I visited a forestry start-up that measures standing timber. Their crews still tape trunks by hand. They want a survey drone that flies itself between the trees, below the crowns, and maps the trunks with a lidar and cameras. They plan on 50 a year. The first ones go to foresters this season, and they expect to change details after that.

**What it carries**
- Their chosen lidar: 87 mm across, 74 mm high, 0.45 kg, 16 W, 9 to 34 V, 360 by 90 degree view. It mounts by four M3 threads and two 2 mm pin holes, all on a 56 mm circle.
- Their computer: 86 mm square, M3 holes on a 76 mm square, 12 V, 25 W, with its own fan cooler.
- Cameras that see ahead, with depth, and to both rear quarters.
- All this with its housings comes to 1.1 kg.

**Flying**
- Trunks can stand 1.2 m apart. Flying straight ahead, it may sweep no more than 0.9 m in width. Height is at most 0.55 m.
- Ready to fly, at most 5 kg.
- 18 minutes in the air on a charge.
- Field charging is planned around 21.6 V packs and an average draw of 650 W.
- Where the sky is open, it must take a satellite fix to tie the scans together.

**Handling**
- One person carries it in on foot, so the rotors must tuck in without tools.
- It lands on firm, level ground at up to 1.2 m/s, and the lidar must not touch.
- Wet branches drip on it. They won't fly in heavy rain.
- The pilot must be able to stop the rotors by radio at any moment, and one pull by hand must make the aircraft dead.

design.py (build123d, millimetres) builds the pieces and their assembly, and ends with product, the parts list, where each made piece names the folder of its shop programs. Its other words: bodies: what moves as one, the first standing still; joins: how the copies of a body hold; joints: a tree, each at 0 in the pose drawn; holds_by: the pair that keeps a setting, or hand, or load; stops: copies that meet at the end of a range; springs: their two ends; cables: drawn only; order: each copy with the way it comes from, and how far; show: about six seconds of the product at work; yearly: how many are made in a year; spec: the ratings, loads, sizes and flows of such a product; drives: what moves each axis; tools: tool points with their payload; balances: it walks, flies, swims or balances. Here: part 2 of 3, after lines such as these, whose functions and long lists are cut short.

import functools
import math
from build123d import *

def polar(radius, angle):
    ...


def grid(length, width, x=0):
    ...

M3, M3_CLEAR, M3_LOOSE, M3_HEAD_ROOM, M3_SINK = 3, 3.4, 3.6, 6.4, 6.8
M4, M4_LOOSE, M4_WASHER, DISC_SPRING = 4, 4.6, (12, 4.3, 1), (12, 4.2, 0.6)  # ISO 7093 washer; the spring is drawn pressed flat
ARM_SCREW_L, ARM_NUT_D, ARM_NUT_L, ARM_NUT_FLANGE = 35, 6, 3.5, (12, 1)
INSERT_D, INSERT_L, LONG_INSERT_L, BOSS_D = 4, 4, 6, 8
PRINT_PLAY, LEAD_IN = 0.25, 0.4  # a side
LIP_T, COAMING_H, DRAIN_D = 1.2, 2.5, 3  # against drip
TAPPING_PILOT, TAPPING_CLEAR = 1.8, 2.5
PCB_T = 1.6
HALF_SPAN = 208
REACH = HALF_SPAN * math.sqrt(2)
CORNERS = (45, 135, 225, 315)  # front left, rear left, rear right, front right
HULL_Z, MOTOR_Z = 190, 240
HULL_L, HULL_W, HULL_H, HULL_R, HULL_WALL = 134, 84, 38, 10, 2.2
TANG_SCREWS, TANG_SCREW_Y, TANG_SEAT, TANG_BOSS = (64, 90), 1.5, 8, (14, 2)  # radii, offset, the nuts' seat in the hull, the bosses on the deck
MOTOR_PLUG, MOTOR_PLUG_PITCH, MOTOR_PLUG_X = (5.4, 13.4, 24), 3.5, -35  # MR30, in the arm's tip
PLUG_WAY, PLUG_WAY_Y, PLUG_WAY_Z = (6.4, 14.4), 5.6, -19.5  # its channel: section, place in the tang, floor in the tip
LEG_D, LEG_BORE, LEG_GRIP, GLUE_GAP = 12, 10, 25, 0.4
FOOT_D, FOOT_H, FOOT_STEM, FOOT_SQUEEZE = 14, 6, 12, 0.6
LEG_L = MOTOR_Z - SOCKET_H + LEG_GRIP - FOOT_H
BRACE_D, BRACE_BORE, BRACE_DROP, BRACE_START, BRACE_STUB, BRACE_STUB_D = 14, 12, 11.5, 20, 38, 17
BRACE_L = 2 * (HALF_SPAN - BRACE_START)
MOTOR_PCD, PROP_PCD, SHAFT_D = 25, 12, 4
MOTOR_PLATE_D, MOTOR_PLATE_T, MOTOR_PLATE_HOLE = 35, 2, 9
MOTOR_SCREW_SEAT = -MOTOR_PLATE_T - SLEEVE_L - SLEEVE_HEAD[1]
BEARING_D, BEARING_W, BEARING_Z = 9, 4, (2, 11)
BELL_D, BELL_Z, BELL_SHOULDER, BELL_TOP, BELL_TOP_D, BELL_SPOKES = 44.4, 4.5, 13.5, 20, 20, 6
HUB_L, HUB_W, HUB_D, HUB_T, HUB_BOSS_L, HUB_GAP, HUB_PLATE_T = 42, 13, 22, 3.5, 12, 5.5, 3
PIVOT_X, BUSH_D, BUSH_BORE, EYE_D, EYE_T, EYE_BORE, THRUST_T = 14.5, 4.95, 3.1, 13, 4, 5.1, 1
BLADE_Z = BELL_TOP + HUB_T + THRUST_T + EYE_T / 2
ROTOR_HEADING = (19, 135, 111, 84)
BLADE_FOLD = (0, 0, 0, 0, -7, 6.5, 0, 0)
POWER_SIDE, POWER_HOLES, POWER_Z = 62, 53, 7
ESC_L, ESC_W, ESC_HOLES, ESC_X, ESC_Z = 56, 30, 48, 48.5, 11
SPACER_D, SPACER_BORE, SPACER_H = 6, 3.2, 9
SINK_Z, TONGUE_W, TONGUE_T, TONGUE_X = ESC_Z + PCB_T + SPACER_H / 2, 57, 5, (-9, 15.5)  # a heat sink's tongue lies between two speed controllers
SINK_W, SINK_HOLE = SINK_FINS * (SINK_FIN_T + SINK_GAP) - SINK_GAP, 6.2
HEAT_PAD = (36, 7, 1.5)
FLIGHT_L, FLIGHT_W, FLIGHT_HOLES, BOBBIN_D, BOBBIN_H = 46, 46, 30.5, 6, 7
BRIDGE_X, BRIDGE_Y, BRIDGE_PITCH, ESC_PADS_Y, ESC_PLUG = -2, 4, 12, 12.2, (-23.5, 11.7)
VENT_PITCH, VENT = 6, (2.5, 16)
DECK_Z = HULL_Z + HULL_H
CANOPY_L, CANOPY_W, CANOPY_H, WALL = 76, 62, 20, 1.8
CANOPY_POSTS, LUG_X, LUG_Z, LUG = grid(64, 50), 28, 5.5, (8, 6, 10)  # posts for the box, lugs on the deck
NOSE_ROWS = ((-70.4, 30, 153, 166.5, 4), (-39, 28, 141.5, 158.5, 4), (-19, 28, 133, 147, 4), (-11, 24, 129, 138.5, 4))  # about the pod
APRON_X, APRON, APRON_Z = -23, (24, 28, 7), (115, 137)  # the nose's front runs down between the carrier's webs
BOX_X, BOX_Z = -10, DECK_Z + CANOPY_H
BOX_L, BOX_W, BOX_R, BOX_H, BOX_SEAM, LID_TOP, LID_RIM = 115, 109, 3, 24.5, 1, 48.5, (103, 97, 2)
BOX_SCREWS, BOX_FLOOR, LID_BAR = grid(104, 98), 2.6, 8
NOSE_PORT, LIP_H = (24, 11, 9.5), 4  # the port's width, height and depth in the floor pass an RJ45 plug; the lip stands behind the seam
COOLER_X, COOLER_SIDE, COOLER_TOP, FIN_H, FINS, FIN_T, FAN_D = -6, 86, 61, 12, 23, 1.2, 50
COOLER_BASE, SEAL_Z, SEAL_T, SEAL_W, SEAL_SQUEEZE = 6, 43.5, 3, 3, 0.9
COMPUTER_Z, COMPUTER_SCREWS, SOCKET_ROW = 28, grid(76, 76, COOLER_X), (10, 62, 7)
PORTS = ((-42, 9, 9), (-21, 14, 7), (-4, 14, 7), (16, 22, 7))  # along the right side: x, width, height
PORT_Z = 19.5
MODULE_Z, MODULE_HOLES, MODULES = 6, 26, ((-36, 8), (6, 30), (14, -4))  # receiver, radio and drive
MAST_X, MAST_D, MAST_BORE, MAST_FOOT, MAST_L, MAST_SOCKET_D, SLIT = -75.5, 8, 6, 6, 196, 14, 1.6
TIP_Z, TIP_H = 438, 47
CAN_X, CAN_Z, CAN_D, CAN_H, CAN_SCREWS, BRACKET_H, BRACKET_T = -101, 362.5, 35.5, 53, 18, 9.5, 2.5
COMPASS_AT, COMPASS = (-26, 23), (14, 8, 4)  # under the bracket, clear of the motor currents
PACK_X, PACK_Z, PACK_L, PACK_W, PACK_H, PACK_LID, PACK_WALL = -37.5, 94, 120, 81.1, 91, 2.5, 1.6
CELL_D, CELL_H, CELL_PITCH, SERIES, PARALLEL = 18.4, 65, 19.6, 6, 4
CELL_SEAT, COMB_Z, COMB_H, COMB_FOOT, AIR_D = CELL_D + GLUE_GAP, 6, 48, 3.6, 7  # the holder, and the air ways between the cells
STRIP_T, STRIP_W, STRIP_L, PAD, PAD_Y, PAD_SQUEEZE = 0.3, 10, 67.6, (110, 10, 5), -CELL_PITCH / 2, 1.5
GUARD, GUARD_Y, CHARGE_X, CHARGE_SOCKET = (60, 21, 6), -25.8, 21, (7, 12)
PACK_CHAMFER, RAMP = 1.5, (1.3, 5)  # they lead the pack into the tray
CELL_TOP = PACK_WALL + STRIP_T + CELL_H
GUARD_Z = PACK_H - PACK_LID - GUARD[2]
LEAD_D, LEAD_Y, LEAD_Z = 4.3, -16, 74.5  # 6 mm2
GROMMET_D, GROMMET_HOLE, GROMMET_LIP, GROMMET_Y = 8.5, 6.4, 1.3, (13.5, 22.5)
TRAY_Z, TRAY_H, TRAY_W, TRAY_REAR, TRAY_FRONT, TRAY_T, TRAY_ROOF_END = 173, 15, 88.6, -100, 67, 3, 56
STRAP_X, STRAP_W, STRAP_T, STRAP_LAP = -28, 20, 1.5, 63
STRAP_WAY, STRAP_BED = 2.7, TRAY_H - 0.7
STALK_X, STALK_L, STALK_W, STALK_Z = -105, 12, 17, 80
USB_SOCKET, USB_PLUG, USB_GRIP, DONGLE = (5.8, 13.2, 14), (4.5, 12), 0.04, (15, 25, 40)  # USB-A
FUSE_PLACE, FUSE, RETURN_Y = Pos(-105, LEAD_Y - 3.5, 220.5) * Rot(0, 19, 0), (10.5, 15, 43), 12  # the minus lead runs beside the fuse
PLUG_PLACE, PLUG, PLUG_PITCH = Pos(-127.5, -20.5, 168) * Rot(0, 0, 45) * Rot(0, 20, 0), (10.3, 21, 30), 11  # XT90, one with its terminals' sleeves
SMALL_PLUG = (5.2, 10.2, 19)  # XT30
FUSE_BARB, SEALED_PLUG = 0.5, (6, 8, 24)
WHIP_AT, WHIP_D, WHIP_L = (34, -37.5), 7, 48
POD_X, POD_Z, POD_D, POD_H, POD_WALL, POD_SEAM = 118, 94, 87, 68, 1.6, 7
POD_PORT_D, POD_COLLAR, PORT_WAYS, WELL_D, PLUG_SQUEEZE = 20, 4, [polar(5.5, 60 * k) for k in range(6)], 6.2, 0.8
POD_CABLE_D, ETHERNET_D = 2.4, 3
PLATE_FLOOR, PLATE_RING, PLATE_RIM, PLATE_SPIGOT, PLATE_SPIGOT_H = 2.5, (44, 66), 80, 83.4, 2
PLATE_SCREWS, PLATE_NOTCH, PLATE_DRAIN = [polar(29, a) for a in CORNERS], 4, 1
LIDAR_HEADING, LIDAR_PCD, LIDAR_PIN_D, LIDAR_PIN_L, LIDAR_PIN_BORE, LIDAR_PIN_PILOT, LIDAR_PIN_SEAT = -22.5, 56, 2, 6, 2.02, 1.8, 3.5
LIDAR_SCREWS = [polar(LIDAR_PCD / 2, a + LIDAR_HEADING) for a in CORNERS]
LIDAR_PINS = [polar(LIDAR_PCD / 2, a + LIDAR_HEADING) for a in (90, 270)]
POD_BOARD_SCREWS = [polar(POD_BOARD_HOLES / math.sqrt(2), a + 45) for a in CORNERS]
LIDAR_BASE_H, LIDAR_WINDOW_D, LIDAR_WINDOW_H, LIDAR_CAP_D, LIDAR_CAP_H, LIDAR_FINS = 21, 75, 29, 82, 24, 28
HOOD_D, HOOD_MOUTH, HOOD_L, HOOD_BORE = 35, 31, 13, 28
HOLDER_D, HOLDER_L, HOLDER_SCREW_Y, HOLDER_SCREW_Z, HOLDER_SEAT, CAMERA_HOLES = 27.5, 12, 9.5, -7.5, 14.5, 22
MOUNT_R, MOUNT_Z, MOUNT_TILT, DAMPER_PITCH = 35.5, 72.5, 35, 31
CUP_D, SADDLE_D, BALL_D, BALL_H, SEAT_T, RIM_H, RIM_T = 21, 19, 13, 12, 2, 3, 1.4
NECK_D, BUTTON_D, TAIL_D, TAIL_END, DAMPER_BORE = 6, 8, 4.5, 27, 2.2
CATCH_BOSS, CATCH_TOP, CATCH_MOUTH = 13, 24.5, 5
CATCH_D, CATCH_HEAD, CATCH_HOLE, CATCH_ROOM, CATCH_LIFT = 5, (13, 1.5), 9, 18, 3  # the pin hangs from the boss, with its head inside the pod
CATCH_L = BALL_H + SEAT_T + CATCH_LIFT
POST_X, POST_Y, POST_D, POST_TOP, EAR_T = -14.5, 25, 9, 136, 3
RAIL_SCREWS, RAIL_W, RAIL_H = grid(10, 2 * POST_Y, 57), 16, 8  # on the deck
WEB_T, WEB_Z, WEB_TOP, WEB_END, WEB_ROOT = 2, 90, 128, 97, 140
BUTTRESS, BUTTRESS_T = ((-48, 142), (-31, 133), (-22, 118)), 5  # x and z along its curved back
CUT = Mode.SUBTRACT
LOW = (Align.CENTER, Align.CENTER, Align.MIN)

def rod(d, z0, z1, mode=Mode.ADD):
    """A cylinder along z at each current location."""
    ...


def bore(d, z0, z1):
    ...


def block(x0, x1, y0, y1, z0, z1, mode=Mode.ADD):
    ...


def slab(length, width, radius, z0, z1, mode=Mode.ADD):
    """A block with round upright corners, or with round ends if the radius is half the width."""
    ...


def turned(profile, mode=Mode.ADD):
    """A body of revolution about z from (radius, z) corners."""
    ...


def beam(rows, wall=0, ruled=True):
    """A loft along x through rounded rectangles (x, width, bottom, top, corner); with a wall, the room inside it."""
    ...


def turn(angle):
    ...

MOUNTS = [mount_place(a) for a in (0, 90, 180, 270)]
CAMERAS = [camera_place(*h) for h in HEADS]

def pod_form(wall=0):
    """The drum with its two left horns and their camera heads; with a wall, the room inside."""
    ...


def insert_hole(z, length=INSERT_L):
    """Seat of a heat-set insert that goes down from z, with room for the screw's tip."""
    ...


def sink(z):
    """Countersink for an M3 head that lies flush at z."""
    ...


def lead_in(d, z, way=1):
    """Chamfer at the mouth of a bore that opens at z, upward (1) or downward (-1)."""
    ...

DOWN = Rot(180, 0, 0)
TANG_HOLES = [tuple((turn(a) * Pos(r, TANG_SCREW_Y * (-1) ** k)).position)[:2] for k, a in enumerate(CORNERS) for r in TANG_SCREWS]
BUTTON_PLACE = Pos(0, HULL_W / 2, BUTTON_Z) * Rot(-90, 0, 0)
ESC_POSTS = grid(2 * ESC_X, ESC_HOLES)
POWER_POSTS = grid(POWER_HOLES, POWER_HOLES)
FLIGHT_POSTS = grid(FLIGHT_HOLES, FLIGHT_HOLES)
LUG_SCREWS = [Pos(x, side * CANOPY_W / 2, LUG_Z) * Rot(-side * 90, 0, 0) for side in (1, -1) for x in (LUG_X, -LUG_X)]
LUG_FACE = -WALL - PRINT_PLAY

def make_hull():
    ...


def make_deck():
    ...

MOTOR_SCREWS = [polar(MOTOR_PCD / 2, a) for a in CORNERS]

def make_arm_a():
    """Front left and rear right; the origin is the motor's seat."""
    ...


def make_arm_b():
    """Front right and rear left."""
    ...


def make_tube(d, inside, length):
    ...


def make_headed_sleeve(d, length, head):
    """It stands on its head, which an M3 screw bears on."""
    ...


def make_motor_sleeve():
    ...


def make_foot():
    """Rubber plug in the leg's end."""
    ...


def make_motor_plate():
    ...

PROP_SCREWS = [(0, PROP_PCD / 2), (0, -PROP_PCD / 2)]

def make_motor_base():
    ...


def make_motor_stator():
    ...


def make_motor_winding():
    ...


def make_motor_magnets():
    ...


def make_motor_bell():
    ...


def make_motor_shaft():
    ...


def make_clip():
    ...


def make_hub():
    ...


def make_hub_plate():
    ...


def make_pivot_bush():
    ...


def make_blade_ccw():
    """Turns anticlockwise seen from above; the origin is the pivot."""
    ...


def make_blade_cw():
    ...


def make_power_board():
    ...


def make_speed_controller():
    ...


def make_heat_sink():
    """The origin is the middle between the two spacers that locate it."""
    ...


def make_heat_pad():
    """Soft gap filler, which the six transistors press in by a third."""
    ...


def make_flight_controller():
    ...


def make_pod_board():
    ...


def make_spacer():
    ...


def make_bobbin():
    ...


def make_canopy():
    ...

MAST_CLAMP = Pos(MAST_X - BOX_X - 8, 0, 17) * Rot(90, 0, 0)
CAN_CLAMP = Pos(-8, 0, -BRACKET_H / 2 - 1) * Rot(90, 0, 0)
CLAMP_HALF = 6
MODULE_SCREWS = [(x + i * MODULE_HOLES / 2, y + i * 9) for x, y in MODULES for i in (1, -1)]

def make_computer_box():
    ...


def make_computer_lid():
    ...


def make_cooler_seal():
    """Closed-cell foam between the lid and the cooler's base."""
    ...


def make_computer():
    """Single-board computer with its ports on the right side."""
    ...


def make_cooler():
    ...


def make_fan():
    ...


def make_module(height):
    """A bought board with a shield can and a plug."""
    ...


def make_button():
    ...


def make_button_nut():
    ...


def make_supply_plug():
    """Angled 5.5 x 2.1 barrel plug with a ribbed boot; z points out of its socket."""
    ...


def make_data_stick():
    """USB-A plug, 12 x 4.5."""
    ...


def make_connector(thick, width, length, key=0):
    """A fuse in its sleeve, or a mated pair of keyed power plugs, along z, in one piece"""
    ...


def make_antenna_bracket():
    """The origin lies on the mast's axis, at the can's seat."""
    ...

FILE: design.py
def make_compass():
    """Potted magnetometer."""
    with BuildPart() as compass:
        slab(*COMPASS[:2], 0.5, 0, COMPASS[2])
    return compass.part


def make_satellite_antenna():
    with BuildPart() as can:
        rod(CAN_D, 0, CAN_H)
        fillet(can.edges().sort_by(Axis.Z)[-1], 2)
        rod(8, -8, 0)  # SMA plug, 1/4-36
        rod(4, -22, -8)
        with GridLocations(0, CAN_SCREWS, 1, 2):
            bore(M3, 0, 6.5)
    return can.part


def make_tip_antenna():
    with BuildPart() as tip:
        with BuildSketch(Plane.XZ):
            with BuildLine():
                Polyline((7.2, TIP_H - 7), (7.2, 23), (8, 21), (8, 16.5), (5.3, 14), (5.3, 0), (0, 0), (0, TIP_H), (1, TIP_H))
                TangentArc((7.2, TIP_H - 7), (1, TIP_H), tangent=(0, 1))
            make_face()
        revolve(axis=Axis.Z)
        with BuildSketch(Plane.YZ):  # flattened to a paddle above the collar
            Polygon((8.5, 20), (4.5, 24), (4.5, TIP_H), (8.5, TIP_H), align=None)
            mirror(about=Plane.YZ)
        extrude(amount=10, both=True, mode=CUT)
        bore(MAST_D + GLUE_GAP, 0, BOX_Z + MAST_FOOT + MAST_L - TIP_Z)
    return tip.part


def make_whip():
    with BuildPart() as whip:
        turned([(0, 4), (2, 4), (2, 0), (WHIP_D / 2, 0), (WHIP_D / 2 - 0.5, 1.5 - WHIP_L), (1.5, -WHIP_L), (0, -WHIP_L)])
    return whip.part


# ---------------------------------------------------------------- battery


GROMMETS = [Pos(-PACK_L / 2, y, LEAD_Z) * Rot(0, 90, 0) for y in GROMMET_Y]


def make_battery_case():
    with BuildPart() as case:
        slab(PACK_L, PACK_W, 3, 0, PACK_H - PACK_LID)
        chamfer(case.faces().sort_by(Axis.Z)[0].edges(), 0.6)
        slab(PACK_L - 2 * PACK_WALL, PACK_W - 2 * PACK_WALL, 3 - PACK_WALL, PACK_WALL, PACK_H, CUT)
        with Locations(*GROMMETS):  # the leads' way out
            bore(GROMMET_HOLE, -1, PACK_WALL + 1)
        with GridLocations(CELL_PITCH, CELL_PITCH, SERIES - 1, PARALLEL - 1):  # air comes in between the cells
            bore(AIR_D, 0, PACK_WALL)
        with Locations(Pos(0, PACK_W / 2, CELL_TOP + 5) * Rot(90, 0, 0)):  # air and vented gas leave on the left
            with GridLocations(VENT_PITCH, 0, 17, 1):
                slab(VENT[0], 11, 1, 0, PACK_WALL, CUT)
    return case.part


def make_cell_holder():
    """A honeycomb on four feet keeps the cells 1.2 mm apart."""
    length, width = PACK_L - 2 * PACK_WALL - GLUE_GAP, PACK_W - 2 * PACK_WALL - GLUE_GAP
    with BuildPart() as holder:
        with BuildSketch(Plane.XY.offset(COMB_Z)):
            Rectangle(length, width)
            with GridLocations(length, width, 2, 2):
                Rectangle(CELL_D, CELL_D, mode=CUT)
            with GridLocations(CELL_PITCH, CELL_PITCH, SERIES, PARALLEL):
                Circle(CELL_SEAT / 2, mode=CUT)
            with GridLocations(CELL_PITCH, width, SERIES, 2):  # the outer seats are open to the case's wall
                Rectangle(9, 9, mode=CUT)
            with GridLocations(length, CELL_PITCH, 2, PARALLEL):
                Rectangle(9, 9, mode=CUT)
            with GridLocations(CELL_PITCH, CELL_PITCH, SERIES - 1, PARALLEL - 1):
                Circle(AIR_D / 2, mode=CUT)
            with GridLocations(2 * CELL_PITCH, width, SERIES // 2, 2):  # ways for the sense wires
                Circle(2.5, mode=CUT)
        extrude(amount=COMB_H)
        with Locations(*grid(length - 4, 2 * CELL_PITCH)):  # glued to the case's floor, clear of the links
            rod(COMB_FOOT, PACK_WALL, COMB_Z)
    return holder.part


def make_grommet():
    with BuildPart() as grommet:
        lip, neck, way = GROMMET_D / 2, GROMMET_HOLE / 2, LEAD_D / 2
        turned([(way, -GROMMET_LIP), (lip - 0.6, -GROMMET_LIP), (lip, 0), (neck, 0), (neck, PACK_WALL), (lip, PACK_WALL), (lip - 0.6, PACK_WALL + GROMMET_LIP), (way, PACK_WALL + GROMMET_LIP)])
    return grommet.part


def make_battery_lid():
    """Its rail presses the pad on all six rows of cells."""
    inner = (PACK_L - 2 * (PACK_WALL + PRINT_PLAY), PACK_W - 2 * (PACK_WALL + PRINT_PLAY))
    foot = CELL_TOP + STRIP_T + PAD[2] - PAD_SQUEEZE + PACK_LID - PACK_H
    with BuildPart() as lid:
        slab(PACK_L, PACK_W, 3, 0, PACK_LID)
        chamfer(lid.faces().sort_by(Axis.Z)[-1].edges(), PACK_CHAMFER)
        slab(*inner, 1.5, -5, 0)
        chamfer(lid.faces().sort_by(Axis.Z)[0].edges(), LEAD_IN)
        slab(inner[0] - 2.6, inner[1] - 2.6, 0.5, -5, 0, CUT)
        with Locations((0, PAD_Y)):
            slab(PAD[0], WALL, 0.5, foot, 0)
            slab(*PAD[:2], 2, foot, foot + WALL)
        with Locations((CHARGE_X, GUARD_Y)):  # the tray's roof covers the charging socket
            slab(CHARGE_SOCKET[0] + GLUE_GAP, CHARGE_SOCKET[1] + GLUE_GAP, 0.5, 0, PACK_LID, CUT)
    return lid.part


def make_cell():
    """Its sleeve and the insulating ring on its shoulder are one with the can"""
    with BuildPart() as cell:
        r = CELL_D / 2
        turned([(0, 0), (r - 0.4, 0), (r, 0.5), (r, 63.3), (r - 0.4, 63.8), (3.3, 63.8), (3.3, CELL_H), (0, CELL_H)])
    return cell.part


def make_cell_link():
    """Joins two rows of four cells."""
    with BuildPart() as link:
        with BuildSketch():
            RectangleRounded(CELL_PITCH + STRIP_W, STRIP_L, 2)
            with GridLocations(0, CELL_PITCH, 1, PARALLEL - 1):
                Circle(4, mode=CUT)
        extrude(amount=STRIP_T)
    return link.part


def make_cell_terminal():
    """Collects an end row."""
    with BuildPart() as strip:
        with BuildSketch():
            RectangleRounded(STRIP_W + 4, STRIP_L, 2)
        extrude(amount=STRIP_T)
    return strip.part


def make_cell_pad():
    """Foam between the cells and the lid's rail."""
    with BuildPart() as pad:
        slab(*PAD[:2], 2, 0, PAD[2])
    return pad.part


def make_cell_guard():
    with BuildPart() as guard:
        slab(*GUARD[:2], 1.5, 0, PCB_T)
        slab(GUARD[0] - 28, GUARD[1] - 4, 1, PCB_T, GUARD[2])
        with Locations((CHARGE_X, 0)):  # XT30 socket for the charger
            slab(*CHARGE_SOCKET, 0.5, PCB_T, GUARD[2] + 2)
            slab(*SMALL_PLUG[:2], 0.5, PCB_T + 1, GUARD[2] + 2, CUT)
    return guard.part


def make_battery_tray():
    roof, half, strap = TRAY_H - TRAY_T, TRAY_W / 2, STRAP_W / 2 + 1
    pack_rear, pack_front, pack_side = PACK_X - PACK_L / 2 - 0.3, PACK_X + PACK_L / 2 + 0.3, PACK_W / 2 + 0.3
    with BuildPart() as tray:
        with BuildSketch(Plane.XZ):
            Polygon((TRAY_REAR, 0), (TRAY_FRONT, 0), (TRAY_FRONT + 7, TRAY_H - 3), (TRAY_FRONT + 7, TRAY_H), (TRAY_REAR, TRAY_H), align=None)
        extrude(amount=half, both=True)
        block(pack_rear, pack_front, WALL - half, half - WALL, 0, roof, CUT)
        with BuildSketch(Plane.XZ):  # ramps on the end walls
            Polygon((pack_rear - RAMP[0], 0), (pack_front + RAMP[0], 0), (pack_front, RAMP[1]), (pack_rear, RAMP[1]), align=None)
        extrude(amount=half - WALL, both=True, mode=CUT)
        block(pack_front + RAMP[0] + LIP_T, TRAY_FRONT + 8, WALL - half, half - WALL, 0, roof, CUT)
        block(TRAY_ROOF_END, TRAY_FRONT + 8, WALL - half, half - WALL, 0, TRAY_H, CUT)
        with BuildSketch(*[Plane.YZ.offset(PACK_X + x) for x in (45, -45)]):  # ramped ribs centre the pack
            Polygon((half, 0), (half, roof), (pack_side, roof), (pack_side, RAMP[1]), (half - WALL, 0), align=None)
            mirror(about=Plane.YZ)
        extrude(amount=2, both=True)
        # The strap is pushed across from a window on the left, and a rounded guide turns it down on the right
        block(STRAP_X - strap, STRAP_X + strap, -half, 2.5 - half, roof, STRAP_BED + STRAP_WAY - PRINT_PLAY)
        block(STRAP_X - strap, STRAP_X + strap, PACK_W / 2, half, TRAY_H / 2, TRAY_H, CUT)
        with BuildSketch(Plane.YZ.offset(STRAP_X)):
            RectangleRounded(PACK_W + 2 * STRAP_WAY, 2 * (STRAP_BED + STRAP_WAY), STRAP_WAY + 1.5)
            RectangleRounded(PACK_W, 2 * STRAP_BED, 1, mode=CUT)
        extrude(amount=strap, both=True, mode=CUT)
        for x, length in ((-73, 32), (1, 26), (38, 22)):  # windows
            with Locations((x, 0)):
                slab(length, 34, 5, roof, TRAY_H, CUT)
        with Locations(WHIP_AT):  # the control antenna hangs through here
            bore(WHIP_D + 2, roof, TRAY_H)
        with Locations(*ESC_POSTS):
            rod(10, roof, HULL_Z - TRAY_Z)
            bore(M3_CLEAR, roof, TRAY_H + 3)
        with Locations(*[Pos(x, y, roof) * DOWN for x, y in ESC_POSTS]):
            sink(0)
        with Locations((STALK_X + 0.5, 0)):  # stalk that holds the radio clear of the pack
            slab(STALK_L + 1, STALK_W, 2, STALK_Z - TRAY_Z, TRAY_H)
        with BuildSketch():  # wedge that stays the stalk
            root = STALK_X - STALK_L / 2 + 2.5
            Polygon((TRAY_REAR, half - 1), (root, STALK_W / 2 - 1), (root, 1 - STALK_W / 2), (TRAY_REAR, 1 - half), align=None)
        extrude(amount=TRAY_H)
        with Locations((STALK_X, 0)):
            slab(USB_SOCKET[0] + GLUE_GAP, USB_SOCKET[1] + GLUE_GAP, 0.4, STALK_Z - TRAY_Z, STALK_Z - TRAY_Z + USB_SOCKET[2], CUT)
            slab(8.4, 10, 2, STALK_Z - TRAY_Z + USB_SOCKET[2], TRAY_H, CUT)
    return tray.part


def make_strap():
    """Its free end laps over it, down the right side and under the pack."""
    height = TRAY_Z + STRAP_BED - PACK_Z
    with BuildPart() as strap:
        with BuildSketch(Plane.YZ):
            with Locations((0, height / 2)):
                RectangleRounded(PACK_W + 4 * STRAP_T, height + 4 * STRAP_T, 2 * STRAP_T + 1)
            with Locations((-5, 0)):
                Rectangle(PACK_W, 2 * STRAP_LAP, mode=Mode.INTERSECT)
            with Locations((0, height / 2)):
                RectangleRounded(PACK_W + 2 * STRAP_T, height + 2 * STRAP_T, STRAP_T + 1)
                RectangleRounded(PACK_W, height, 1, mode=CUT)
        extrude(amount=STRAP_W / 2, both=True)
    return strap.part


def make_usb_socket():
    """USB-A, for a plug of 12 x 4.5."""
    with BuildPart() as socket:
        slab(*USB_SOCKET[:2], 0.4, 0, USB_SOCKET[2])
        Box(USB_PLUG[0] - USB_GRIP, USB_PLUG[1], 10, align=LOW, mode=CUT)
    return socket.part


def make_dongle():
    thick, width, length = DONGLE
    with BuildPart() as dongle:
        slab(thick, width, 2, -length, 0)
        fillet(dongle.edges().filter_by(Plane.XY), 1)
        with Locations(*[(0, side * width / 2, -6 - 2.6 * k) for side in (1, -1) for k in range(9)]):  # grip ribs
            Box(thick - 6, 1, 1.2, mode=CUT)
        with GridLocations(0, width, 1, 2):  # seam of the end cap
            block(-thick / 2, thick / 2, -0.5, 0.5, 9.5 - length, 10.3 - length, CUT)
        with Locations((thick / 2, 0, -length / 2)):
            Box(0.8, width - 7, length - 6, mode=CUT)
        Box(*USB_PLUG, 9.5, align=LOW)
    return dongle.part


# ---------------------------------------------------------------- sensor pod

DAMPER_SEATS = [(DAMPER_PITCH / 2, 0), (-DAMPER_PITCH / 2, 0)]
HOLDER_SCREWS = [Pos(-HOLDER_SEAT, side * HOLDER_SCREW_Y, HOLDER_SCREW_Z) * Rot(0, -90, 0) for side in (1, -1)]
CAMERA_SCREWS = [(CAMERA_HOLES / 2, 0), (-CAMERA_HOLES / 2, 0)]
LIDAR_PORT = turn(180 + LIDAR_HEADING) * Pos(0, 0, 17) * Rot(0, 90, 0)


def make_pod_shell():
    """Its left half is built, then mirrored."""
    cameras, mounts = CAMERAS[::2], MOUNTS[:3]
    with BuildPart() as sleeve:  # round each camera, with its screw bosses
        rod(HOOD_BORE + 3.2, -HOLDER_L - 1, 12)
        with Locations(*HOLDER_SCREWS):
            rod(7.4, -6, 14)
    with BuildPart() as seat:  # what is cut away for a camera
        rod(HOOD_BORE, -HOLDER_L - 4, HOOD_L + 1)
        with PolarLocations(0, 2):  # keys and stops for the holder
            block(-1, 1, HOOD_BORE / 2 - 1.1, HOOD_BORE, -HOLDER_L, -3, CUT)
        with Locations(*HOLDER_SCREWS):
            rod(TAPPING_CLEAR, -7, 0)
            rod(4.6, 0, 15)
    with BuildPart() as dish:  # what is cut away for a damper pair
        slab(DAMPER_PITCH + CUP_D - 2 * RIM_T, CUP_D - 2 * RIM_T, CUP_D / 2 - RIM_T, 0, RIM_H + 1)
        with Locations(*DAMPER_SEATS):
            rod(NECK_D, -SEAT_T, 0)
            rod(11, -11, -SEAT_T)
        bore(CATCH_HOLE + 2 * RIM_T, 0, RIM_H)  # leaves a collar round the catch pin
        rod(CATCH_HOLE, -SEAT_T, RIM_H)
        rod(CATCH_ROOM, -16, -SEAT_T)
    with BuildPart() as room:
        add(pod_form(POD_WALL))
        add([*(c * sleeve.part for c in cameras), *(Pos(*p) * Solid.make_cylinder(4.5, POD_H) for p in PLATE_SCREWS)], mode=CUT)
    with BuildPart() as ways:  # for the lidar plate's screws and the cables
        with Locations(*PLATE_SCREWS):
            rod(M3_CLEAR, 0, POD_H)
            rod(WELL_D, POD_SEAM + 4, POD_H + 15)
        rod(POD_PORT_D, POD_H - 5, POD_H + POD_COLLAR)
        with Locations(LIDAR_PORT * Pos(8, 0, 0)):  # open below, so that the lidar's cable is laid in with its plugs on
            slab(24, 8, 4, POD_D / 2 - 5, POD_D / 2 + 1)
    with BuildPart() as shell:
        add(pod_form())
        with Locations(*cameras):
            turned([(0, -7), (HOOD_D / 2 - 1, -7), (HOOD_D / 2, 0), (HOOD_MOUTH / 2, HOOD_L), (0, HOOD_L)])
        with Locations(*mounts):
            slab(DAMPER_PITCH + CUP_D, CUP_D, CUP_D / 2, -16, RIM_H)
        add(room.part, mode=CUT)
        add([*(c * seat.part for c in cameras), *(m * dish.part for m in mounts)], mode=CUT)
        split(bisect_by=Plane.XZ, keep=Keep.BOTTOM)
        mirror(about=Plane.XZ)
        rod(POD_PORT_D + 2 * POD_WALL, POD_H - 1, POD_H + POD_COLLAR)
        add(ways.part, mode=CUT)
        lead_in(POD_D - 2 * POD_WALL, POD_SEAM, -1)
        with BuildSketch(Plane.YZ.offset(0.2 - POD_D / 2)):  # a tapered key clocks the lidar plate to the cameras
            key, tip = PLATE_NOTCH / 2, PLATE_FLOOR + 2
            Polygon((0, tip), (key - LEAD_IN, tip), (key, POD_SEAM + 1), (key, POD_SEAM + 5), (0, POD_SEAM + 5), align=None)
            mirror(about=Plane.YZ)
        extrude(amount=(POD_D - PLATE_RIM) / 2)
    return shell.part


def make_port_seal():
    """Slit to each way, so that the cables go in with their plugs on."""
    with BuildPart() as seal:
        r = (POD_PORT_D + PLUG_SQUEEZE) / 2
        turned([(0, -6), (r - 1, -6), (r, -4.5), (r, 0), (r + 1, 0), (r + 1, 1.5), (0, 1.5)])
        bore(ETHERNET_D, -6, 1.5)
        with Locations(*PORT_WAYS):
            bore(POD_CABLE_D, -6, 1.5)
    return seal.part


def make_well_plug():
    """Shuts a plate screw's well, and is drawn out by its tab."""
    with BuildPart() as bung:
        r = (WELL_D + PLUG_SQUEEZE) / 2
        turned([(0, -6), (r - 0.8, -6), (r, -4), (r, 0), (1.25, 0), (1.25, 6), (0, 6)])
    return bung.part


def make_catch_pin():
    return make_headed_sleeve(CATCH_D, CATCH_L, CATCH_HEAD)


def make_lidar_plate():
    with BuildPart() as plate:
        turned([(PLATE_RING[0] / 2, 0), (POD_D / 2, 0), (POD_D / 2, POD_SEAM), (PLATE_SPIGOT / 2, POD_SEAM), (PLATE_SPIGOT / 2, POD_SEAM + PLATE_SPIGOT_H), (PLATE_RIM / 2, POD_SEAM + PLATE_SPIGOT_H),
                (PLATE_RIM / 2, PLATE_FLOOR), (PLATE_RING[1] / 2, PLATE_FLOOR), (PLATE_RING[1] / 2, POD_SEAM), (PLATE_RING[0] / 2, POD_SEAM)])
        for places, d in ((PLATE_SCREWS + POD_BOARD_SCREWS, M3), (LIDAR_SCREWS, M3_CLEAR), (LIDAR_PINS, LIDAR_PIN_PILOT)):
            with Locations(*places):
                bore(d, 0, POD_SEAM)
        with Locations(*LIDAR_PINS):
            bore(LIDAR_PIN_BORE, 0, LIDAR_PIN_SEAT)
        block(-POD_D, 2 - PLATE_RIM / 2, -PLATE_NOTCH / 2, PLATE_NOTCH / 2, PLATE_FLOOR, POD_H, CUT)  # takes the shell's key, and drains the groove
        with Locations(turn(LIDAR_HEADING)):  # drains the lidar's back
            block(-POD_D, 0, -PLATE_NOTCH / 2, PLATE_NOTCH / 2, 0, PLATE_DRAIN, CUT)
    return plate.part


def make_camera_holder():
    with BuildPart() as holder:
        rod(HOLDER_D, -HOLDER_L, 0)
        chamfer(holder.edges().filter_by(GeomType.CIRCLE), 0.5)
        bore(14.4, -HOLDER_L, 0)
        with PolarLocations(0, 2):
            block(-1.2, 1.2, HOOD_BORE / 2 - 1.3, HOOD_BORE, -HOLDER_L, -3, CUT)
        with Locations(*HOLDER_SCREWS):
            bore(TAPPING_PILOT, -11, 0)
        with Locations(*CAMERA_SCREWS):
            bore(TAPPING_PILOT, -HOLDER_L, -HOLDER_L + 6.5)
    return holder.part


def make_camera():
    """Board camera with an M12 x 0.5 lens mount."""
    with BuildPart() as camera:
        rod(27, -HOLDER_L - PCB_T, -HOLDER_L)
        block(-20, 20, -12.4, 12.4, -20, 0, Mode.INTERSECT)
        rod(14, -HOLDER_L, 2)
        bore(12, -7, 2)
        block(-3, 3, -5, 5, -HOLDER_L - 5, -HOLDER_L)
        with Locations(*CAMERA_SCREWS):
            bore(TAPPING_CLEAR, -HOLDER_L - PCB_T, -HOLDER_L)
    return camera.part


def make_lens():
    with BuildPart() as lens:
        turned([(0, -5), (6, -5), (6, 8), (10.5, 8), (10.5, 13), (9.5, 14), (6, 14), (6, 13.4), (5.4, 13.4), (4, 14.5), (2, 15.1), (0, 15.2)])
    return lens.part


def make_lens_ring():
    with BuildPart() as ring:
        turned([(6, 2), (10, 2), (11, 3), (11, 7.5), (6, 7.5)])
    return ring.part


def make_lidar_base():
    r = POD_D / 2
    with BuildPart() as flute:
        for x, z in ((r + 7.6, 0), (r + 7.6, -11), (r + 4.4, -LIDAR_BASE_H)):
            with BuildSketch(Plane(origin=(x, 0, z))):
                Circle(9.3)
        loft(ruled=True)
    with BuildPart() as base:
        turned([(0, 0), (r, 0), (r, -11), (r - 4, -LIDAR_BASE_H), (LIDAR_WINDOW_D / 2 - 2, -LIDAR_BASE_H), (LIDAR_WINDOW_D / 2 - 2, -12), (0, -12)])
        with Locations(*[turn(side * (37.5 + 15 * k)) for side in (1, -1) for k in range(8)]):  # cooling flutes
            add(flute.part, mode=CUT)
        with Locations(Pos(0, 0, -8) * Rot(0, -90, 0)):  # socket and angled plug
            rod(12, r - 4, r + 13)
        bore(12.1, -12, -4)
        with Locations(*[polar(LIDAR_PCD / 2, a) for a in CORNERS]):
            bore(M3, -6.5, 0)
        with GridLocations(0, LIDAR_PCD, 1, 2):
            bore(LIDAR_PIN_D + 0.1, -3, 0)
    return base.part


def make_lidar_window():
    with BuildPart() as window:
        rod(LIDAR_WINDOW_D, -LIDAR_BASE_H - LIDAR_WINDOW_H, -LIDAR_BASE_H)
        bore(LIDAR_WINDOW_D - 4, -LIDAR_BASE_H - LIDAR_WINDOW_H, -LIDAR_BASE_H)
    return window.part


def make_lidar_head():
    """The spinning emitter and receiver."""
    low = -LIDAR_BASE_H - LIDAR_WINDOW_H
    with BuildPart() as head:
        turned([(0, -4), (6, -4), (6, -12.5), (33, -12.5), (33, -20), (0, -20)])
        block(-24, 20, -23, 23, low + 1, -20)
        with Locations(*[Pos(0, y, low + 15) * Rot(0, 90, 0) for y in (11.5, -11.5)]):
            rod(19, 0, 26)
    return head.part


def make_lidar_cap():
    top, r = -LIDAR_BASE_H - LIDAR_WINDOW_H, LIDAR_CAP_D / 2
    low = top - LIDAR_CAP_H
    with BuildPart() as cap:
        turned([(0, top), (r - 2.2, top), (r - 1.8, top - 0.6), (r - 1.8, top - 12), (24, top - 12), (20, low), (0, low)])
        with BuildPart(mode=Mode.PRIVATE) as fin:
            with BuildSketch(Plane.XZ):
                Polygon((19, top - 4), (r - 2, top - 3), (r, top - 5), (r, low), (19, low), align=None)
            extrude(amount=0.8, both=True)
        with PolarLocations(0, LIDAR_FINS):
            add(fin.part)
    return cap.part


def make_damper():
    top = BALL_H + SEAT_T
    with BuildPart() as damper:
        with BuildSketch(Plane.XZ):
            with BuildLine():
                neck, button, tail, core, seat = NECK_D / 2, BUTTON_D / 2, TAIL_D / 2, DAMPER_BORE / 2, NECK_D / 2 + 1.6
                Polyline((seat, BALL_H), (neck, BALL_H), (neck, top), (button, top), (button, top + 1), (tail, top + 3.5), (tail, TAIL_END), (core, TAIL_END),
                         (core + 0.3, -SEAT_T - 2.5), (neck - 0.3, -SEAT_T - 2.5), (button, -SEAT_T - 1), (button, -SEAT_T), (neck, -SEAT_T), (neck, 0), (seat, 0))
                ThreePointArc((seat, 0), (BALL_D / 2, BALL_H / 2), (seat, BALL_H))
            make_face()
        revolve(axis=Axis.Z)
    return damper.part


def web(start, end, top, bottom=None):
    """An upright plate from one point of the plan to another; top and bottom are (share of the way, z) corners."""
    way = Vector(*end) - Vector(*start)
    plane = Plane(origin=start, x_dir=way, z_dir=way.cross(Vector(0, 0, 1)))
    with BuildPart(mode=Mode.PRIVATE) as plate:
        with BuildSketch(plane):
            Polygon(*[(s * way.length, z) for s, z in (*(bottom or ((0, WEB_Z), (1, WEB_Z))), *top[::-1])], align=None)
        extrude(amount=WEB_T / 2, both=True)
    add(plate.part)

def make_pod_carrier():
    """Star of thin webs from the deck to the four damper saddles, about the pod's origin."""
    deck, wall = DECK_Z - POD_Z, HULL_L / 2 - POD_X
    boss = MOUNT_R + (CATCH_TOP - CATCH_BOSS / 2) * math.sin(math.radians(MOUNT_TILT)) - 1
    rails = [(x - POD_X, y) for x, y in RAIL_SCREWS]
    with BuildPart() as carrier:
        for side in (1, -1):
            post, root = (POST_X, side * POST_Y), (wall + 1.5, side * (POST_Y + 1))
            web(post, (boss, 0), ((0, WEB_TOP), (1, WEB_END)))
            web(post, (0, side * boss), ((0, WEB_TOP), (1, WEB_END)))
            web((wall + 0.5, side * 5), (wall + 12, side * 5), ((0, WEB_Z + 12), (0.4, WEB_Z + 12), (1, WEB_Z - 2)), ((0, WEB_Z - 1), (1, WEB_Z - 4)))  # holds the rear saddle
            web(root, (0, side * boss), ((0, WEB_ROOT), (0.2, deck + 2.5), (0.45, deck - 6), (0.7, deck - 18), (1, WEB_END)), ((0, WEB_Z + 9), (0.8, WEB_Z + 3), (1, WEB_Z)))
            web((root[0], post[1]), post, ((0, WEB_ROOT - 1), (1, POST_TOP - 3)), ((0, WEB_Z + 12), (1, WEB_Z + 9)))
            with Locations(post):
                rod(POST_D, WEB_TOP - 6, POST_TOP)
                rod(4.5, WEB_Z, WEB_TOP)
                insert_hole(POST_TOP)
                bore(M3_CLEAR, POST_TOP - 8, POST_TOP)
            with BuildSketch(Plane.XZ.offset(-side * (POST_Y + BUTTRESS_T / 2))):  # curved buttress between the webs
                with BuildLine():
                    ThreePointArc(*BUTTRESS)
                    Polyline(BUTTRESS[2], (BUTTRESS[1][0] - 4, BUTTRESS[2][1]), (BUTTRESS[0][0], deck), BUTTRESS[0])
                make_face()
            extrude(amount=BUTTRESS_T / 2, both=True)
            block(rails[2][0] - 4.5, wall + 4, post[1] - RAIL_W / 2, post[1] + RAIL_W / 2, deck, deck + RAIL_H)
        block(wall, wall + 2.5, -POST_Y - 4, POST_Y + 4, WEB_Z + 9, deck + 1)  # bears on the hull's front wall
        block(wall, wall + 6, -POST_Y - 3, POST_Y + 3, WEB_Z + 9, WEB_Z + 15)
        block(wall, wall + 2.5, -SINK_W / 2 - 1.5, SINK_W / 2 + 1.5, WEB_Z + 15, deck - 4.5, CUT)  # window for the heat sink
        with Locations(*rails):
            bore(M3_CLEAR, deck, deck + RAIL_H)
        with Locations(*MOUNTS):
            top = BALL_H + SEAT_T
            slab(DAMPER_PITCH + SADDLE_D, SADDLE_D, SADDLE_D / 2, BALL_H, top + RIM_H)
            slab(DAMPER_PITCH + SADDLE_D - 2 * RIM_T, SADDLE_D - 2 * RIM_T, SADDLE_D / 2 - RIM_T, top, top + RIM_H, CUT)
            r = CATCH_BOSS / 2
            turned([(0, top - 1), (r, top - 1), (r, CATCH_TOP - 5), (r - 0.6, CATCH_TOP - 2.6), (r - 2, CATCH_TOP), (0, CATCH_TOP)])
            bore(INSERT_D, BALL_H - 1, BALL_H + LONG_INSERT_L)
            bore(M3_CLEAR, BALL_H, CATCH_TOP)
            bore(CATCH_MOUTH, CATCH_TOP - 4, CATCH_TOP + 10)
            with Locations(*DAMPER_SEATS):
                bore(NECK_D, BALL_H - 1, top + 1)
    return carrier.part


def make_nose():
    """Sloping cover over the pod's cables, about the pod's origin."""
    start = NOSE_ROWS[0][0]
    floor = BOX_Z - POD_Z
    with BuildPart() as nose:
        with Locations((APRON_X, 0)):
            slab(*APRON, *APRON_Z)
            slab(APRON[0] - 2 * WALL, APRON[1] - 2 * WALL, APRON[2] - WALL, *APRON_Z, CUT)
            block(-APRON[0], -5, -APRON[1], APRON[1], *APRON_Z, CUT)
        add(beam(NOSE_ROWS))
        with Locations(Pos(POST_X, 0, 0) * turn(90)):
            slab(2 * POST_Y, 5, 1, POST_TOP, POST_TOP + EAR_T)
        with Locations((POST_X, POST_Y), (POST_X, -POST_Y)):
            rod(POST_D, POST_TOP, POST_TOP + EAR_T)
            bore(M3_CLEAR, POST_TOP, POST_TOP + EAR_T)
            sink(POST_TOP + EAR_T)
        rows = (*NOSE_ROWS[:3], (NOSE_ROWS[3][0] - 2, 25, 130, 140.6, 4))
        add(beam([(x, width, bottom - 6, top, corner) for x, width, bottom, top, corner in rows], 1.5), mode=CUT)  # open below, to go over the laid cables
        for side in (1, -1):  # tongues in the computer box's port
            y = side * (NOSE_PORT[0] / 2 - PRINT_PLAY)
            block(start - 2, start + 3, min(y, y - side * 1.2), max(y, y - side * 1.2), floor + BOX_FLOOR, floor + NOSE_PORT[1] - PRINT_PLAY)
            block(start, start + 3, min(y, y + side * 2.2), max(y, y + side * 2.2), floor + BOX_FLOOR, floor + NOSE_PORT[1] - 2)
    return nose.part


# ---------------------------------------------------------------- standard parts


def socket(across, z0, z1):
    with BuildPart(mode=Mode.PRIVATE) as key:
        with BuildSketch(Plane.XY.offset(z0)):
            RegularPolygon(across / 2, 6, major_radius=False)
        extrude(amount=z1 - z0)
    add(key.part, mode=CUT)


@functools.cache
def make_screw(standard, length):
    with BuildPart() as screw:
        shank = [(0, -length), (1.15, -length), (1.5, 0.36 - length)]
        if standard == "ISO7380":
            turned([*shank, (1.5, 0), (2.85, 0), (2.85, 0.25), (2.6, 0.66), (1.9, 1.3), (1.25, 1.65), (0, 1.65)])
            socket(2, 0.6, 2)
        elif standard == "ISO10642":
            turned([*shank, (1.5, -1.86), (3.36, 0), (0, 0)])
            socket(2, -1.3, 1)
        else:
            turned([(0, -length), (0.2, -length), (1.1, 1.76 - length), (1.1, 0), (2.1, 0), (2.1, 1.06), (1.4, 1.83), (0, 1.83)])
            with Locations(turn(0), turn(90)):
                block(-1, 1, -0.25, 0.25, 0.9, 2, CUT)
    return screw.part


def make_arm_screw():
    with BuildPart() as screw:
        turned([(0, -ARM_SCREW_L), (1.55, -ARM_SCREW_L), (M4 / 2, 0.48 - ARM_SCREW_L), (M4 / 2, 0), (3.8, 0), (3.8, 0.33), (3.45, 0.88), (2.6, 1.7), (1.55, 2.2), (0, 2.2)])
        socket(2.5, 0.8, 3)
    return screw.part


def make_arm_nut():
    """Its flange bears on the hull from below, and its knurled barrel keeps it from turning."""
    with BuildPart() as nut:
        rod(ARM_NUT_FLANGE[0], -ARM_NUT_FLANGE[1], 0)
        rod(ARM_NUT_D, 0, ARM_NUT_L)
        bore(M4, -ARM_NUT_FLANGE[1], ARM_NUT_L)
    return nut.part


def make_insert(length=INSERT_L):
    with BuildPart() as insert:
        rod(INSERT_D, -length, 0)
        bore(M3, -length, 0)
    return insert.part


def make_dowel():
    with BuildPart() as dowel:
        turned([(0, 0), (0.8, 0), (1, 0.2), (1, LIDAR_PIN_L - 0.2), (0.8, LIDAR_PIN_L), (0, LIDAR_PIN_L)])
    return dowel.part


# ---------------------------------------------------------------- where the copies stand


def at(place, points, z=0, flip=Location()):
    return [place * Pos(x, y, z) * flip for x, y in points]


HULL, DECK, BOX, POD = Pos(0, 0, HULL_Z), Pos(0, 0, DECK_Z), Pos(BOX_X, 0, BOX_Z), Pos(POD_X, 0, POD_Z)
PACK, TRAY, BRACKET, CAN = Pos(PACK_X, 0, PACK_Z), Pos(0, 0, TRAY_Z), Pos(MAST_X, 0, CAN_Z), Pos(CAN_X, 0, CAN_Z)
LIDAR = POD * turn(LIDAR_HEADING)
MOTORS = [turn(a) * Pos(REACH, 0, MOTOR_Z) for a in CORNERS]
ROTORS = [Pos(m.position) * turn(a) for m, a in zip(MOTORS, ROTOR_HEADING)]
PINS = [r * turn(a) * Pos(PIVOT_X, 0, 0) for r in ROTORS for a in (0, 180)]
BLADES = [p * Pos(0, 0, BLADE_Z) * turn(a) for p, a in zip(PINS, BLADE_FOLD)]
HUB_FACE, HUB_TOP = BELL_TOP + HUB_T, BELL_TOP + HUB_T + HUB_GAP + HUB_PLATE_T
ESC_STEP = PCB_T + SPACER_H
SINKS = [HULL * turn(a) * Pos(ESC_X, 0, SINK_Z) for a in (0, 180)]
ESCS = [s * flip * Pos(0, 0, ESC_Z - SINK_Z) * turn(90) for flip in (Location(), DOWN) for s in SINKS]  # in pairs, with their transistors toward the heat sink
ARM_SEAT = HULL_H + TANG_BOSS[1]
MOTOR_PLUG_PLACE = Pos(MOTOR_PLUG_X, 0, PLUG_WAY_Z + MOTOR_PLUG[1] / 2) * Rot(0, 90, 0) * turn(90)
POWER, FLIGHT = HULL * Pos(0, 0, POWER_Z), DECK * Pos(0, 0, BOBBIN_H)
POD_BOARD = POD * Pos(0, 0, POD_SEAM + SPACER_H) * turn(45)
EYES, SADDLES = [POD * c for c in CAMERAS], [POD * m for m in MOUNTS]
ROW_X = [(k - (SERIES - 1) / 2) * CELL_PITCH for k in range(SERIES)]
CELLS = [PACK * Pos(x, (j - (PARALLEL - 1) / 2) * CELL_PITCH, CELL_TOP) * (DOWN if k % 2 == 0 else Pos(0, 0, -CELL_H)) for k, x in enumerate(ROW_X) for j in range(PARALLEL)]
LINKS = [PACK * Pos(ROW_X[k] + CELL_PITCH / 2, 0, CELL_TOP if k % 2 else PACK_WALL) for k in (0, 2, 4, 1, 3)]
PORT_PLACES = [BOX * Pos(x, -BOX_W / 2, PORT_Z) * Rot(90, 0, 0) for x, _, _ in PORTS]
RED_PLUG = DECK * Pos(0.5, -36.5, SMALL_PLUG[0] / 2) * Rot(0, 90, 0)
POD_PLUG = DECK * Pos(54.5, 0, SEALED_PLUG[0] / 2) * Rot(0, 90, 0)
STALK, COMPASS_PLACE = Pos(STALK_X, 0, STALK_Z), BRACKET * Pos(*COMPASS_AT, -BRACKET_H)
CATCHES = [s * Pos(0, 0, BALL_H - CATCH_L - CATCH_HEAD[1]) for s in SADDLES]

if __name__ == "__main__":
    arm_a, blade_ccw, insert, spacer = make_arm_a(), make_blade_ccw(), make_insert(), make_spacer()
    button_head = lambda length: make_screw("ISO7380", length)
    countersunk = lambda length: make_screw("ISO10642", length)
    tapping = lambda length: make_screw("TAPPING", length)
    put = lambda piece, places: [place * piece for place in places]
    assembly = Compound(children=[
        HULL * make_hull(),  # Hull-1
        HULL * make_deck(),  # Deck-1
        *put(arm_a, MOTORS[0::2]),  # Arm A
        *put(make_arm_b(), MOTORS[1::2]),  # Arm B
        *put(make_tube(BRACE_D, BRACE_BORE, BRACE_L), [Pos(-BRACE_L / 2, y, MOTOR_Z - BRACE_DROP) * Rot(0, 90, 0) for y in (HALF_SPAN, -HALF_SPAN)]),  # Brace
        *put(make_tube(LEG_D, LEG_BORE, LEG_L), [m * Pos(0, 0, FOOT_H - MOTOR_Z) for m in MOTORS]),  # Leg
        *put(make_foot(), [m * Pos(0, 0, -MOTOR_Z) for m in MOTORS]),  # Foot
        *put(insert, at(HULL, POWER_POSTS, POWER_Z) + at(HULL, ESC_POSTS, ESC_Z) + at(HULL, ESC_POSTS, 0, DOWN)),  # Hull insert
        *put(insert, at(DECK, FLIGHT_POSTS + RAIL_SCREWS) + [DECK * s * Pos(0, 0, LUG_FACE) for s in LUG_SCREWS]),  # Deck insert
        *put(make_arm_nut(), at(HULL, TANG_HOLES, TANG_SEAT)),  # Arm nut
        *put(make_tube(*M4_WASHER), at(HULL, TANG_HOLES, ARM_SEAT)),  # Arm washer
        *put(make_tube(*DISC_SPRING), at(HULL, TANG_HOLES, ARM_SEAT + M4_WASHER[2])),  # Disc washer
        *put(make_arm_screw(), at(HULL, TANG_HOLES, ARM_SEAT + M4_WASHER[2] + DISC_SPRING[2])),  # Arm screw, thread lock
        *put(make_motor_sleeve(), [p for m in MOTORS for p in at(m, MOTOR_SCREWS, MOTOR_SCREW_SEAT)]),  # Motor sleeve
        *put(make_connector(*MOTOR_PLUG), [m * MOTOR_PLUG_PLACE for m in MOTORS]),  # Motor plug
        *put(make_motor_plate(), [m * Pos(0, 0, -MOTOR_PLATE_T) for m in MOTORS]),  # Motor plate
        *put(make_motor_base(), MOTORS),  # Motor base
        *put(make_motor_stator(), MOTORS),  # Motor stator
        *put(make_motor_winding(), MOTORS),  # Motor winding
        *put(make_tube(BEARING_D, SHAFT_D, BEARING_W), [m * Pos(0, 0, z) for z in BEARING_Z for m in MOTORS]),  # Motor bearing
        *put(make_motor_bell(), ROTORS),  # Motor bell
        *put(make_motor_magnets(), ROTORS),  # Motor magnet ring
        *put(make_motor_shaft(), ROTORS),  # Motor shaft
        *put(make_clip(), [r * Pos(0, 0, BEARING_Z[0] - 0.62) for r in ROTORS]),  # Motor clip
        *put(button_head(10), [p for m in MOTORS for p in at(m, MOTOR_SCREWS, MOTOR_SCREW_SEAT, DOWN)]),  # Motor screw, thread lock
        *put(make_hub(), [r * Pos(0, 0, BELL_TOP) for r in ROTORS]),  # Propeller hub
        *put(make_hub_plate(), [r * Pos(0, 0, HUB_FACE + HUB_GAP) for r in ROTORS]),  # Hub plate
        *put(make_pivot_bush(), [p * Pos(0, 0, HUB_FACE) for p in PINS]),  # Pivot bush
        *put(make_tube(10, 5.3, THRUST_T), [p * Pos(0, 0, HUB_FACE) for p in PINS]),  # Thrust washer
        *put(make_tube(10, 5.3, 0.5), [p * Pos(0, 0, BLADE_Z + EYE_T / 2) for p in PINS]),  # Wave washer
        *put(blade_ccw, BLADES[0:2] + BLADES[4:6]),  # Propeller blade CCW
        *put(make_blade_cw(), BLADES[2:4] + BLADES[6:8]),  # Propeller blade CW
        *put(countersunk(12), [p * Pos(0, 0, HUB_TOP) for p in PINS]),  # Pivot screw, thread lock
        *put(countersunk(16), [p for r in ROTORS for p in at(r, PROP_SCREWS, HUB_TOP)]),  # Hub screw, thread lock
        POWER * make_power_board(),  # Power board-1
        *put(button_head(6), at(POWER, POWER_POSTS, PCB_T)),  # Power board screw
        *put(make_speed_controller(), ESCS),  # Speed controller
        *put(make_heat_sink(), SINKS),  # Heat sink
        *put(make_heat_pad(), [esc * Pos(BRIDGE_X, BRIDGE_Y, SINK_Z - ESC_Z - TONGUE_T / 2 - HEAT_PAD[2]) for esc in ESCS]),  # Thermal pad
        *put(spacer, at(HULL, ESC_POSTS, ESC_Z + PCB_T) + at(POD, POD_BOARD_SCREWS, POD_SEAM)),  # Spacer
        *put(button_head(16), at(HULL, ESC_POSTS, ESC_Z + ESC_STEP + PCB_T) + at(POD, POD_BOARD_SCREWS, POD_SEAM + ESC_STEP)),  # Spacer screw
        *put(make_bobbin(), at(DECK, FLIGHT_POSTS)),  # Soft mount
        FLIGHT * make_flight_controller(),  # Flight controller-1
        *put(button_head(6), at(FLIGHT, FLIGHT_POSTS, PCB_T)),  # Flight controller screw
        HULL * Pos(*WHIP_AT) * make_whip(),  # Control antenna-1
        FUSE_PLACE * make_connector(*FUSE),  # Fuse holder-1
        PLUG_PLACE * make_connector(*PLUG, key=4),  # Battery plug-1
        RED_PLUG * make_connector(*SMALL_PLUG),  # Computer plug-1
        POD_PLUG * make_connector(*SEALED_PLUG),  # Pod plug-1
        DECK * make_canopy(),  # Canopy-1
        *put(insert, at(DECK, CANOPY_POSTS, CANOPY_H)),  # Canopy insert
        *put(button_head(6), [DECK * s for s in LUG_SCREWS]),  # Canopy screw, thread lock
        BOX * make_computer_box(),  # Computer box-1
        *put(button_head(6), at(DECK, CANOPY_POSTS, CANOPY_H + BOX_FLOOR)),  # Box screw, thread lock
        *put(insert, at(BOX, BOX_SCREWS, BOX_H + BOX_SEAM) + at(BOX, COMPUTER_SCREWS, COMPUTER_Z) + [BOX * MAST_CLAMP * Pos(0, 0, -CLAMP_HALF) * DOWN]),  # Box insert
        BOX * Pos(*MODULES[0], MODULE_Z) * make_module(3),  # Satellite receiver-1
        BOX * Pos(*MODULES[1], MODULE_Z) * make_module(4),  # Control radio-1
        BOX * Pos(*MODULES[2], MODULE_Z) * make_module(1.5),  # Solid state drive-1
        *put(tapping(6.5), at(BOX, MODULE_SCREWS, MODULE_Z + PCB_T)),  # Module screw
        HULL * BUTTON_PLACE * make_button(),  # Start button-1
        HULL * BUTTON_PLACE * make_button_nut(),  # Button nut-1
        BOX * make_computer(),  # Computer-1
        BOX * make_cooler(),  # Cooler-1
        BOX * Pos(COOLER_X, 0, COOLER_TOP - FIN_H) * make_fan(),  # Cooler fan-1
        *put(button_head(25), at(BOX, COMPUTER_SCREWS, COOLER_TOP - FIN_H - 1)),  # Computer screw
        BOX * make_computer_lid(),  # Computer lid-1
        BOX * Pos(COOLER_X, 0, SEAL_Z) * make_cooler_seal(),  # Cooler seal-1
        *put(button_head(25), at(BOX, BOX_SCREWS, LID_TOP - 2)),  # Lid screw
        PORT_PLACES[0] * make_supply_plug(),  # Supply plug-1
        PORT_PLACES[1] * make_data_stick(),  # Data stick-1
        Pos(MAST_X, 0, BOX_Z + MAST_FOOT) * make_tube(MAST_D, MAST_BORE, MAST_L),  # Mast-1
        Pos(MAST_X, 0, TIP_Z) * turn(45) * make_tip_antenna(),  # Mast antenna-1
        BRACKET * make_antenna_bracket(),  # Antenna bracket-1
        BRACKET * CAN_CLAMP * Pos(0, 0, -CLAMP_HALF) * DOWN * insert,  # Bracket insert-1
        *put(button_head(12), [p * Pos(0, 0, CLAMP_HALF) for p in (BOX * MAST_CLAMP, BRACKET * CAN_CLAMP)]),  # Clamp screw
        CAN * make_satellite_antenna(),  # Satellite antenna-1
        COMPASS_PLACE * make_compass(),  # Compass-1
        *put(button_head(10), at(CAN, [(0, CAN_SCREWS / 2), (0, -CAN_SCREWS / 2)], -5, DOWN)),  # Antenna screw
        TRAY * make_battery_tray(),  # Battery tray-1
        *put(countersunk(10), at(TRAY, ESC_POSTS, TRAY_H - TRAY_T, DOWN)),  # Tray screw, thread lock
        STALK * make_usb_socket(),  # Radio socket-1
        STALK * make_dongle(),  # Data radio-1
        PACK * make_battery_case(),  # Battery case-1
        *put(make_grommet(), [PACK * g for g in GROMMETS]),  # Grommet
        PACK * make_cell_holder(),  # Cell holder-1
        *put(make_cell(), CELLS),  # Battery cell
        *put(make_cell_link(), LINKS),  # Cell link
        *put(make_cell_terminal(), at(PACK, [(ROW_X[0], 0), (ROW_X[-1], 0)], CELL_TOP)),  # Cell terminal
        PACK * Pos(0, PAD_Y, CELL_TOP + STRIP_T) * make_cell_pad(),  # Cell pad-1
        PACK * Pos(0, GUARD_Y, GUARD_Z) * make_cell_guard(),  # Cell protection-1
        PACK * Pos(0, 0, PACK_H - PACK_LID) * make_battery_lid(),  # Battery lid-1
        Pos(STRAP_X, 0, PACK_Z) * make_strap(),  # Battery strap-1
        POD * make_pod_carrier(),  # Pod carrier-1
        *put(insert, at(POD, [(POST_X, POST_Y), (POST_X, -POST_Y)], POST_TOP)),  # Carrier insert
        *put(button_head(12), at(DECK, RAIL_SCREWS, RAIL_H)),  # Carrier screw, thread lock
        POD * make_nose(),  # Nose-1
        *put(countersunk(10), at(POD, [(POST_X, POST_Y), (POST_X, -POST_Y)], POST_TOP + EAR_T)),  # Nose screw
        *put(make_damper(), [p for s in SADDLES for p in at(s, DAMPER_SEATS)]),  # Damper
        POD * make_pod_shell(),  # Pod shell-1
        POD * Pos(0, 0, POD_H + POD_COLLAR) * make_port_seal(),  # Port grommet-1
        *put(make_well_plug(), at(POD, PLATE_SCREWS, POD_H)),  # Well bung
        *put(make_insert(LONG_INSERT_L), [s * Pos(0, 0, BALL_H) * DOWN for s in SADDLES]),  # Pod insert
        *put(make_catch_pin(), CATCHES),  # Catch pin
        *put(button_head(25), [c * DOWN for c in CATCHES]),  # Catch screw, thread lock
        *put(make_camera_holder(), EYES),  # Camera holder
        *put(make_camera(), EYES),  # Camera
        *put(make_lens_ring(), EYES),  # Lens ring
        *put(make_lens(), EYES),  # Lens
        *put(tapping(6.5), [p for e in EYES for p in at(e, CAMERA_SCREWS, -HOLDER_L - PCB_T, DOWN)]),  # Camera screw
        *put(tapping(9.5), [e * s for e in EYES for s in HOLDER_SCREWS]),  # Holder screw
        POD * make_lidar_plate(),  # Lidar plate-1
        *put(make_dowel(), at(POD, LIDAR_PINS, -2.5)),  # Lidar dowel
        *put(button_head(10), at(POD, PLATE_SCREWS, POD_SEAM + 4)),  # Plate screw, thread lock
        *put(button_head(12), at(POD, LIDAR_SCREWS, POD_SEAM)),  # Lidar screw, thread lock
        POD_BOARD * make_pod_board(),  # Pod board-1
        LIDAR * make_lidar_base(),  # Lidar base-1
        LIDAR * make_lidar_head(),  # Lidar head-1
        LIDAR * make_lidar_window(),  # Lidar window-1
        LIDAR * make_lidar_cap(),  # Lidar cap-1
    ])


# ---------------------------------------------------------------- cables
# Their small plugs, their ties and the spare length that lets deck, box and lidar be lifted off are left out

BEND = 3.3  # diameters
RED, DARK, GREY = "#b5241b rubber", "#14171b rubber", "#8b8f94 rubber"


def cable(d, finish, on_frame, on_pod=()):
    """Straight runs between corners, which are rounded."""
    corners = [("frame", Vector(p)) for p in on_frame] + [("pod", Vector(p)) for p in on_pod]
    runs = [(b - a).normalized() for (_, a), (_, b) in zip(corners, corners[1:])]
    through = [(*corners[0], runs[0])]
    for (body, corner), before, after in zip(corners[1:], runs, runs[1:]):
        angle, radius = before.get_angle(after), BEND * d
        inward = (after - before * before.dot(after)).normalized()
        centre = corner - before * radius * math.tan(math.radians(angle / 2)) + inward * radius
        steps = math.ceil(angle / 30)
        for cos, sin in (polar(1, angle * k / steps) for k in range(steps + 1)):
            through.append((body, centre + (before * sin - inward * cos) * radius, before * cos + inward * sin))
    through.append((*corners[-1], runs[-1]))
    return {"d": d, "finish": finish, "through": [[body, [round(v, 2) for v in p], [round(v, 3) for v in u]] for body, p, u in through]}


def on(place, *points):
    return [(place * Pos(*p)).position for p in points]


def plug(place, xy, height):
    return on(place, (*xy, PCB_T + height))[0]
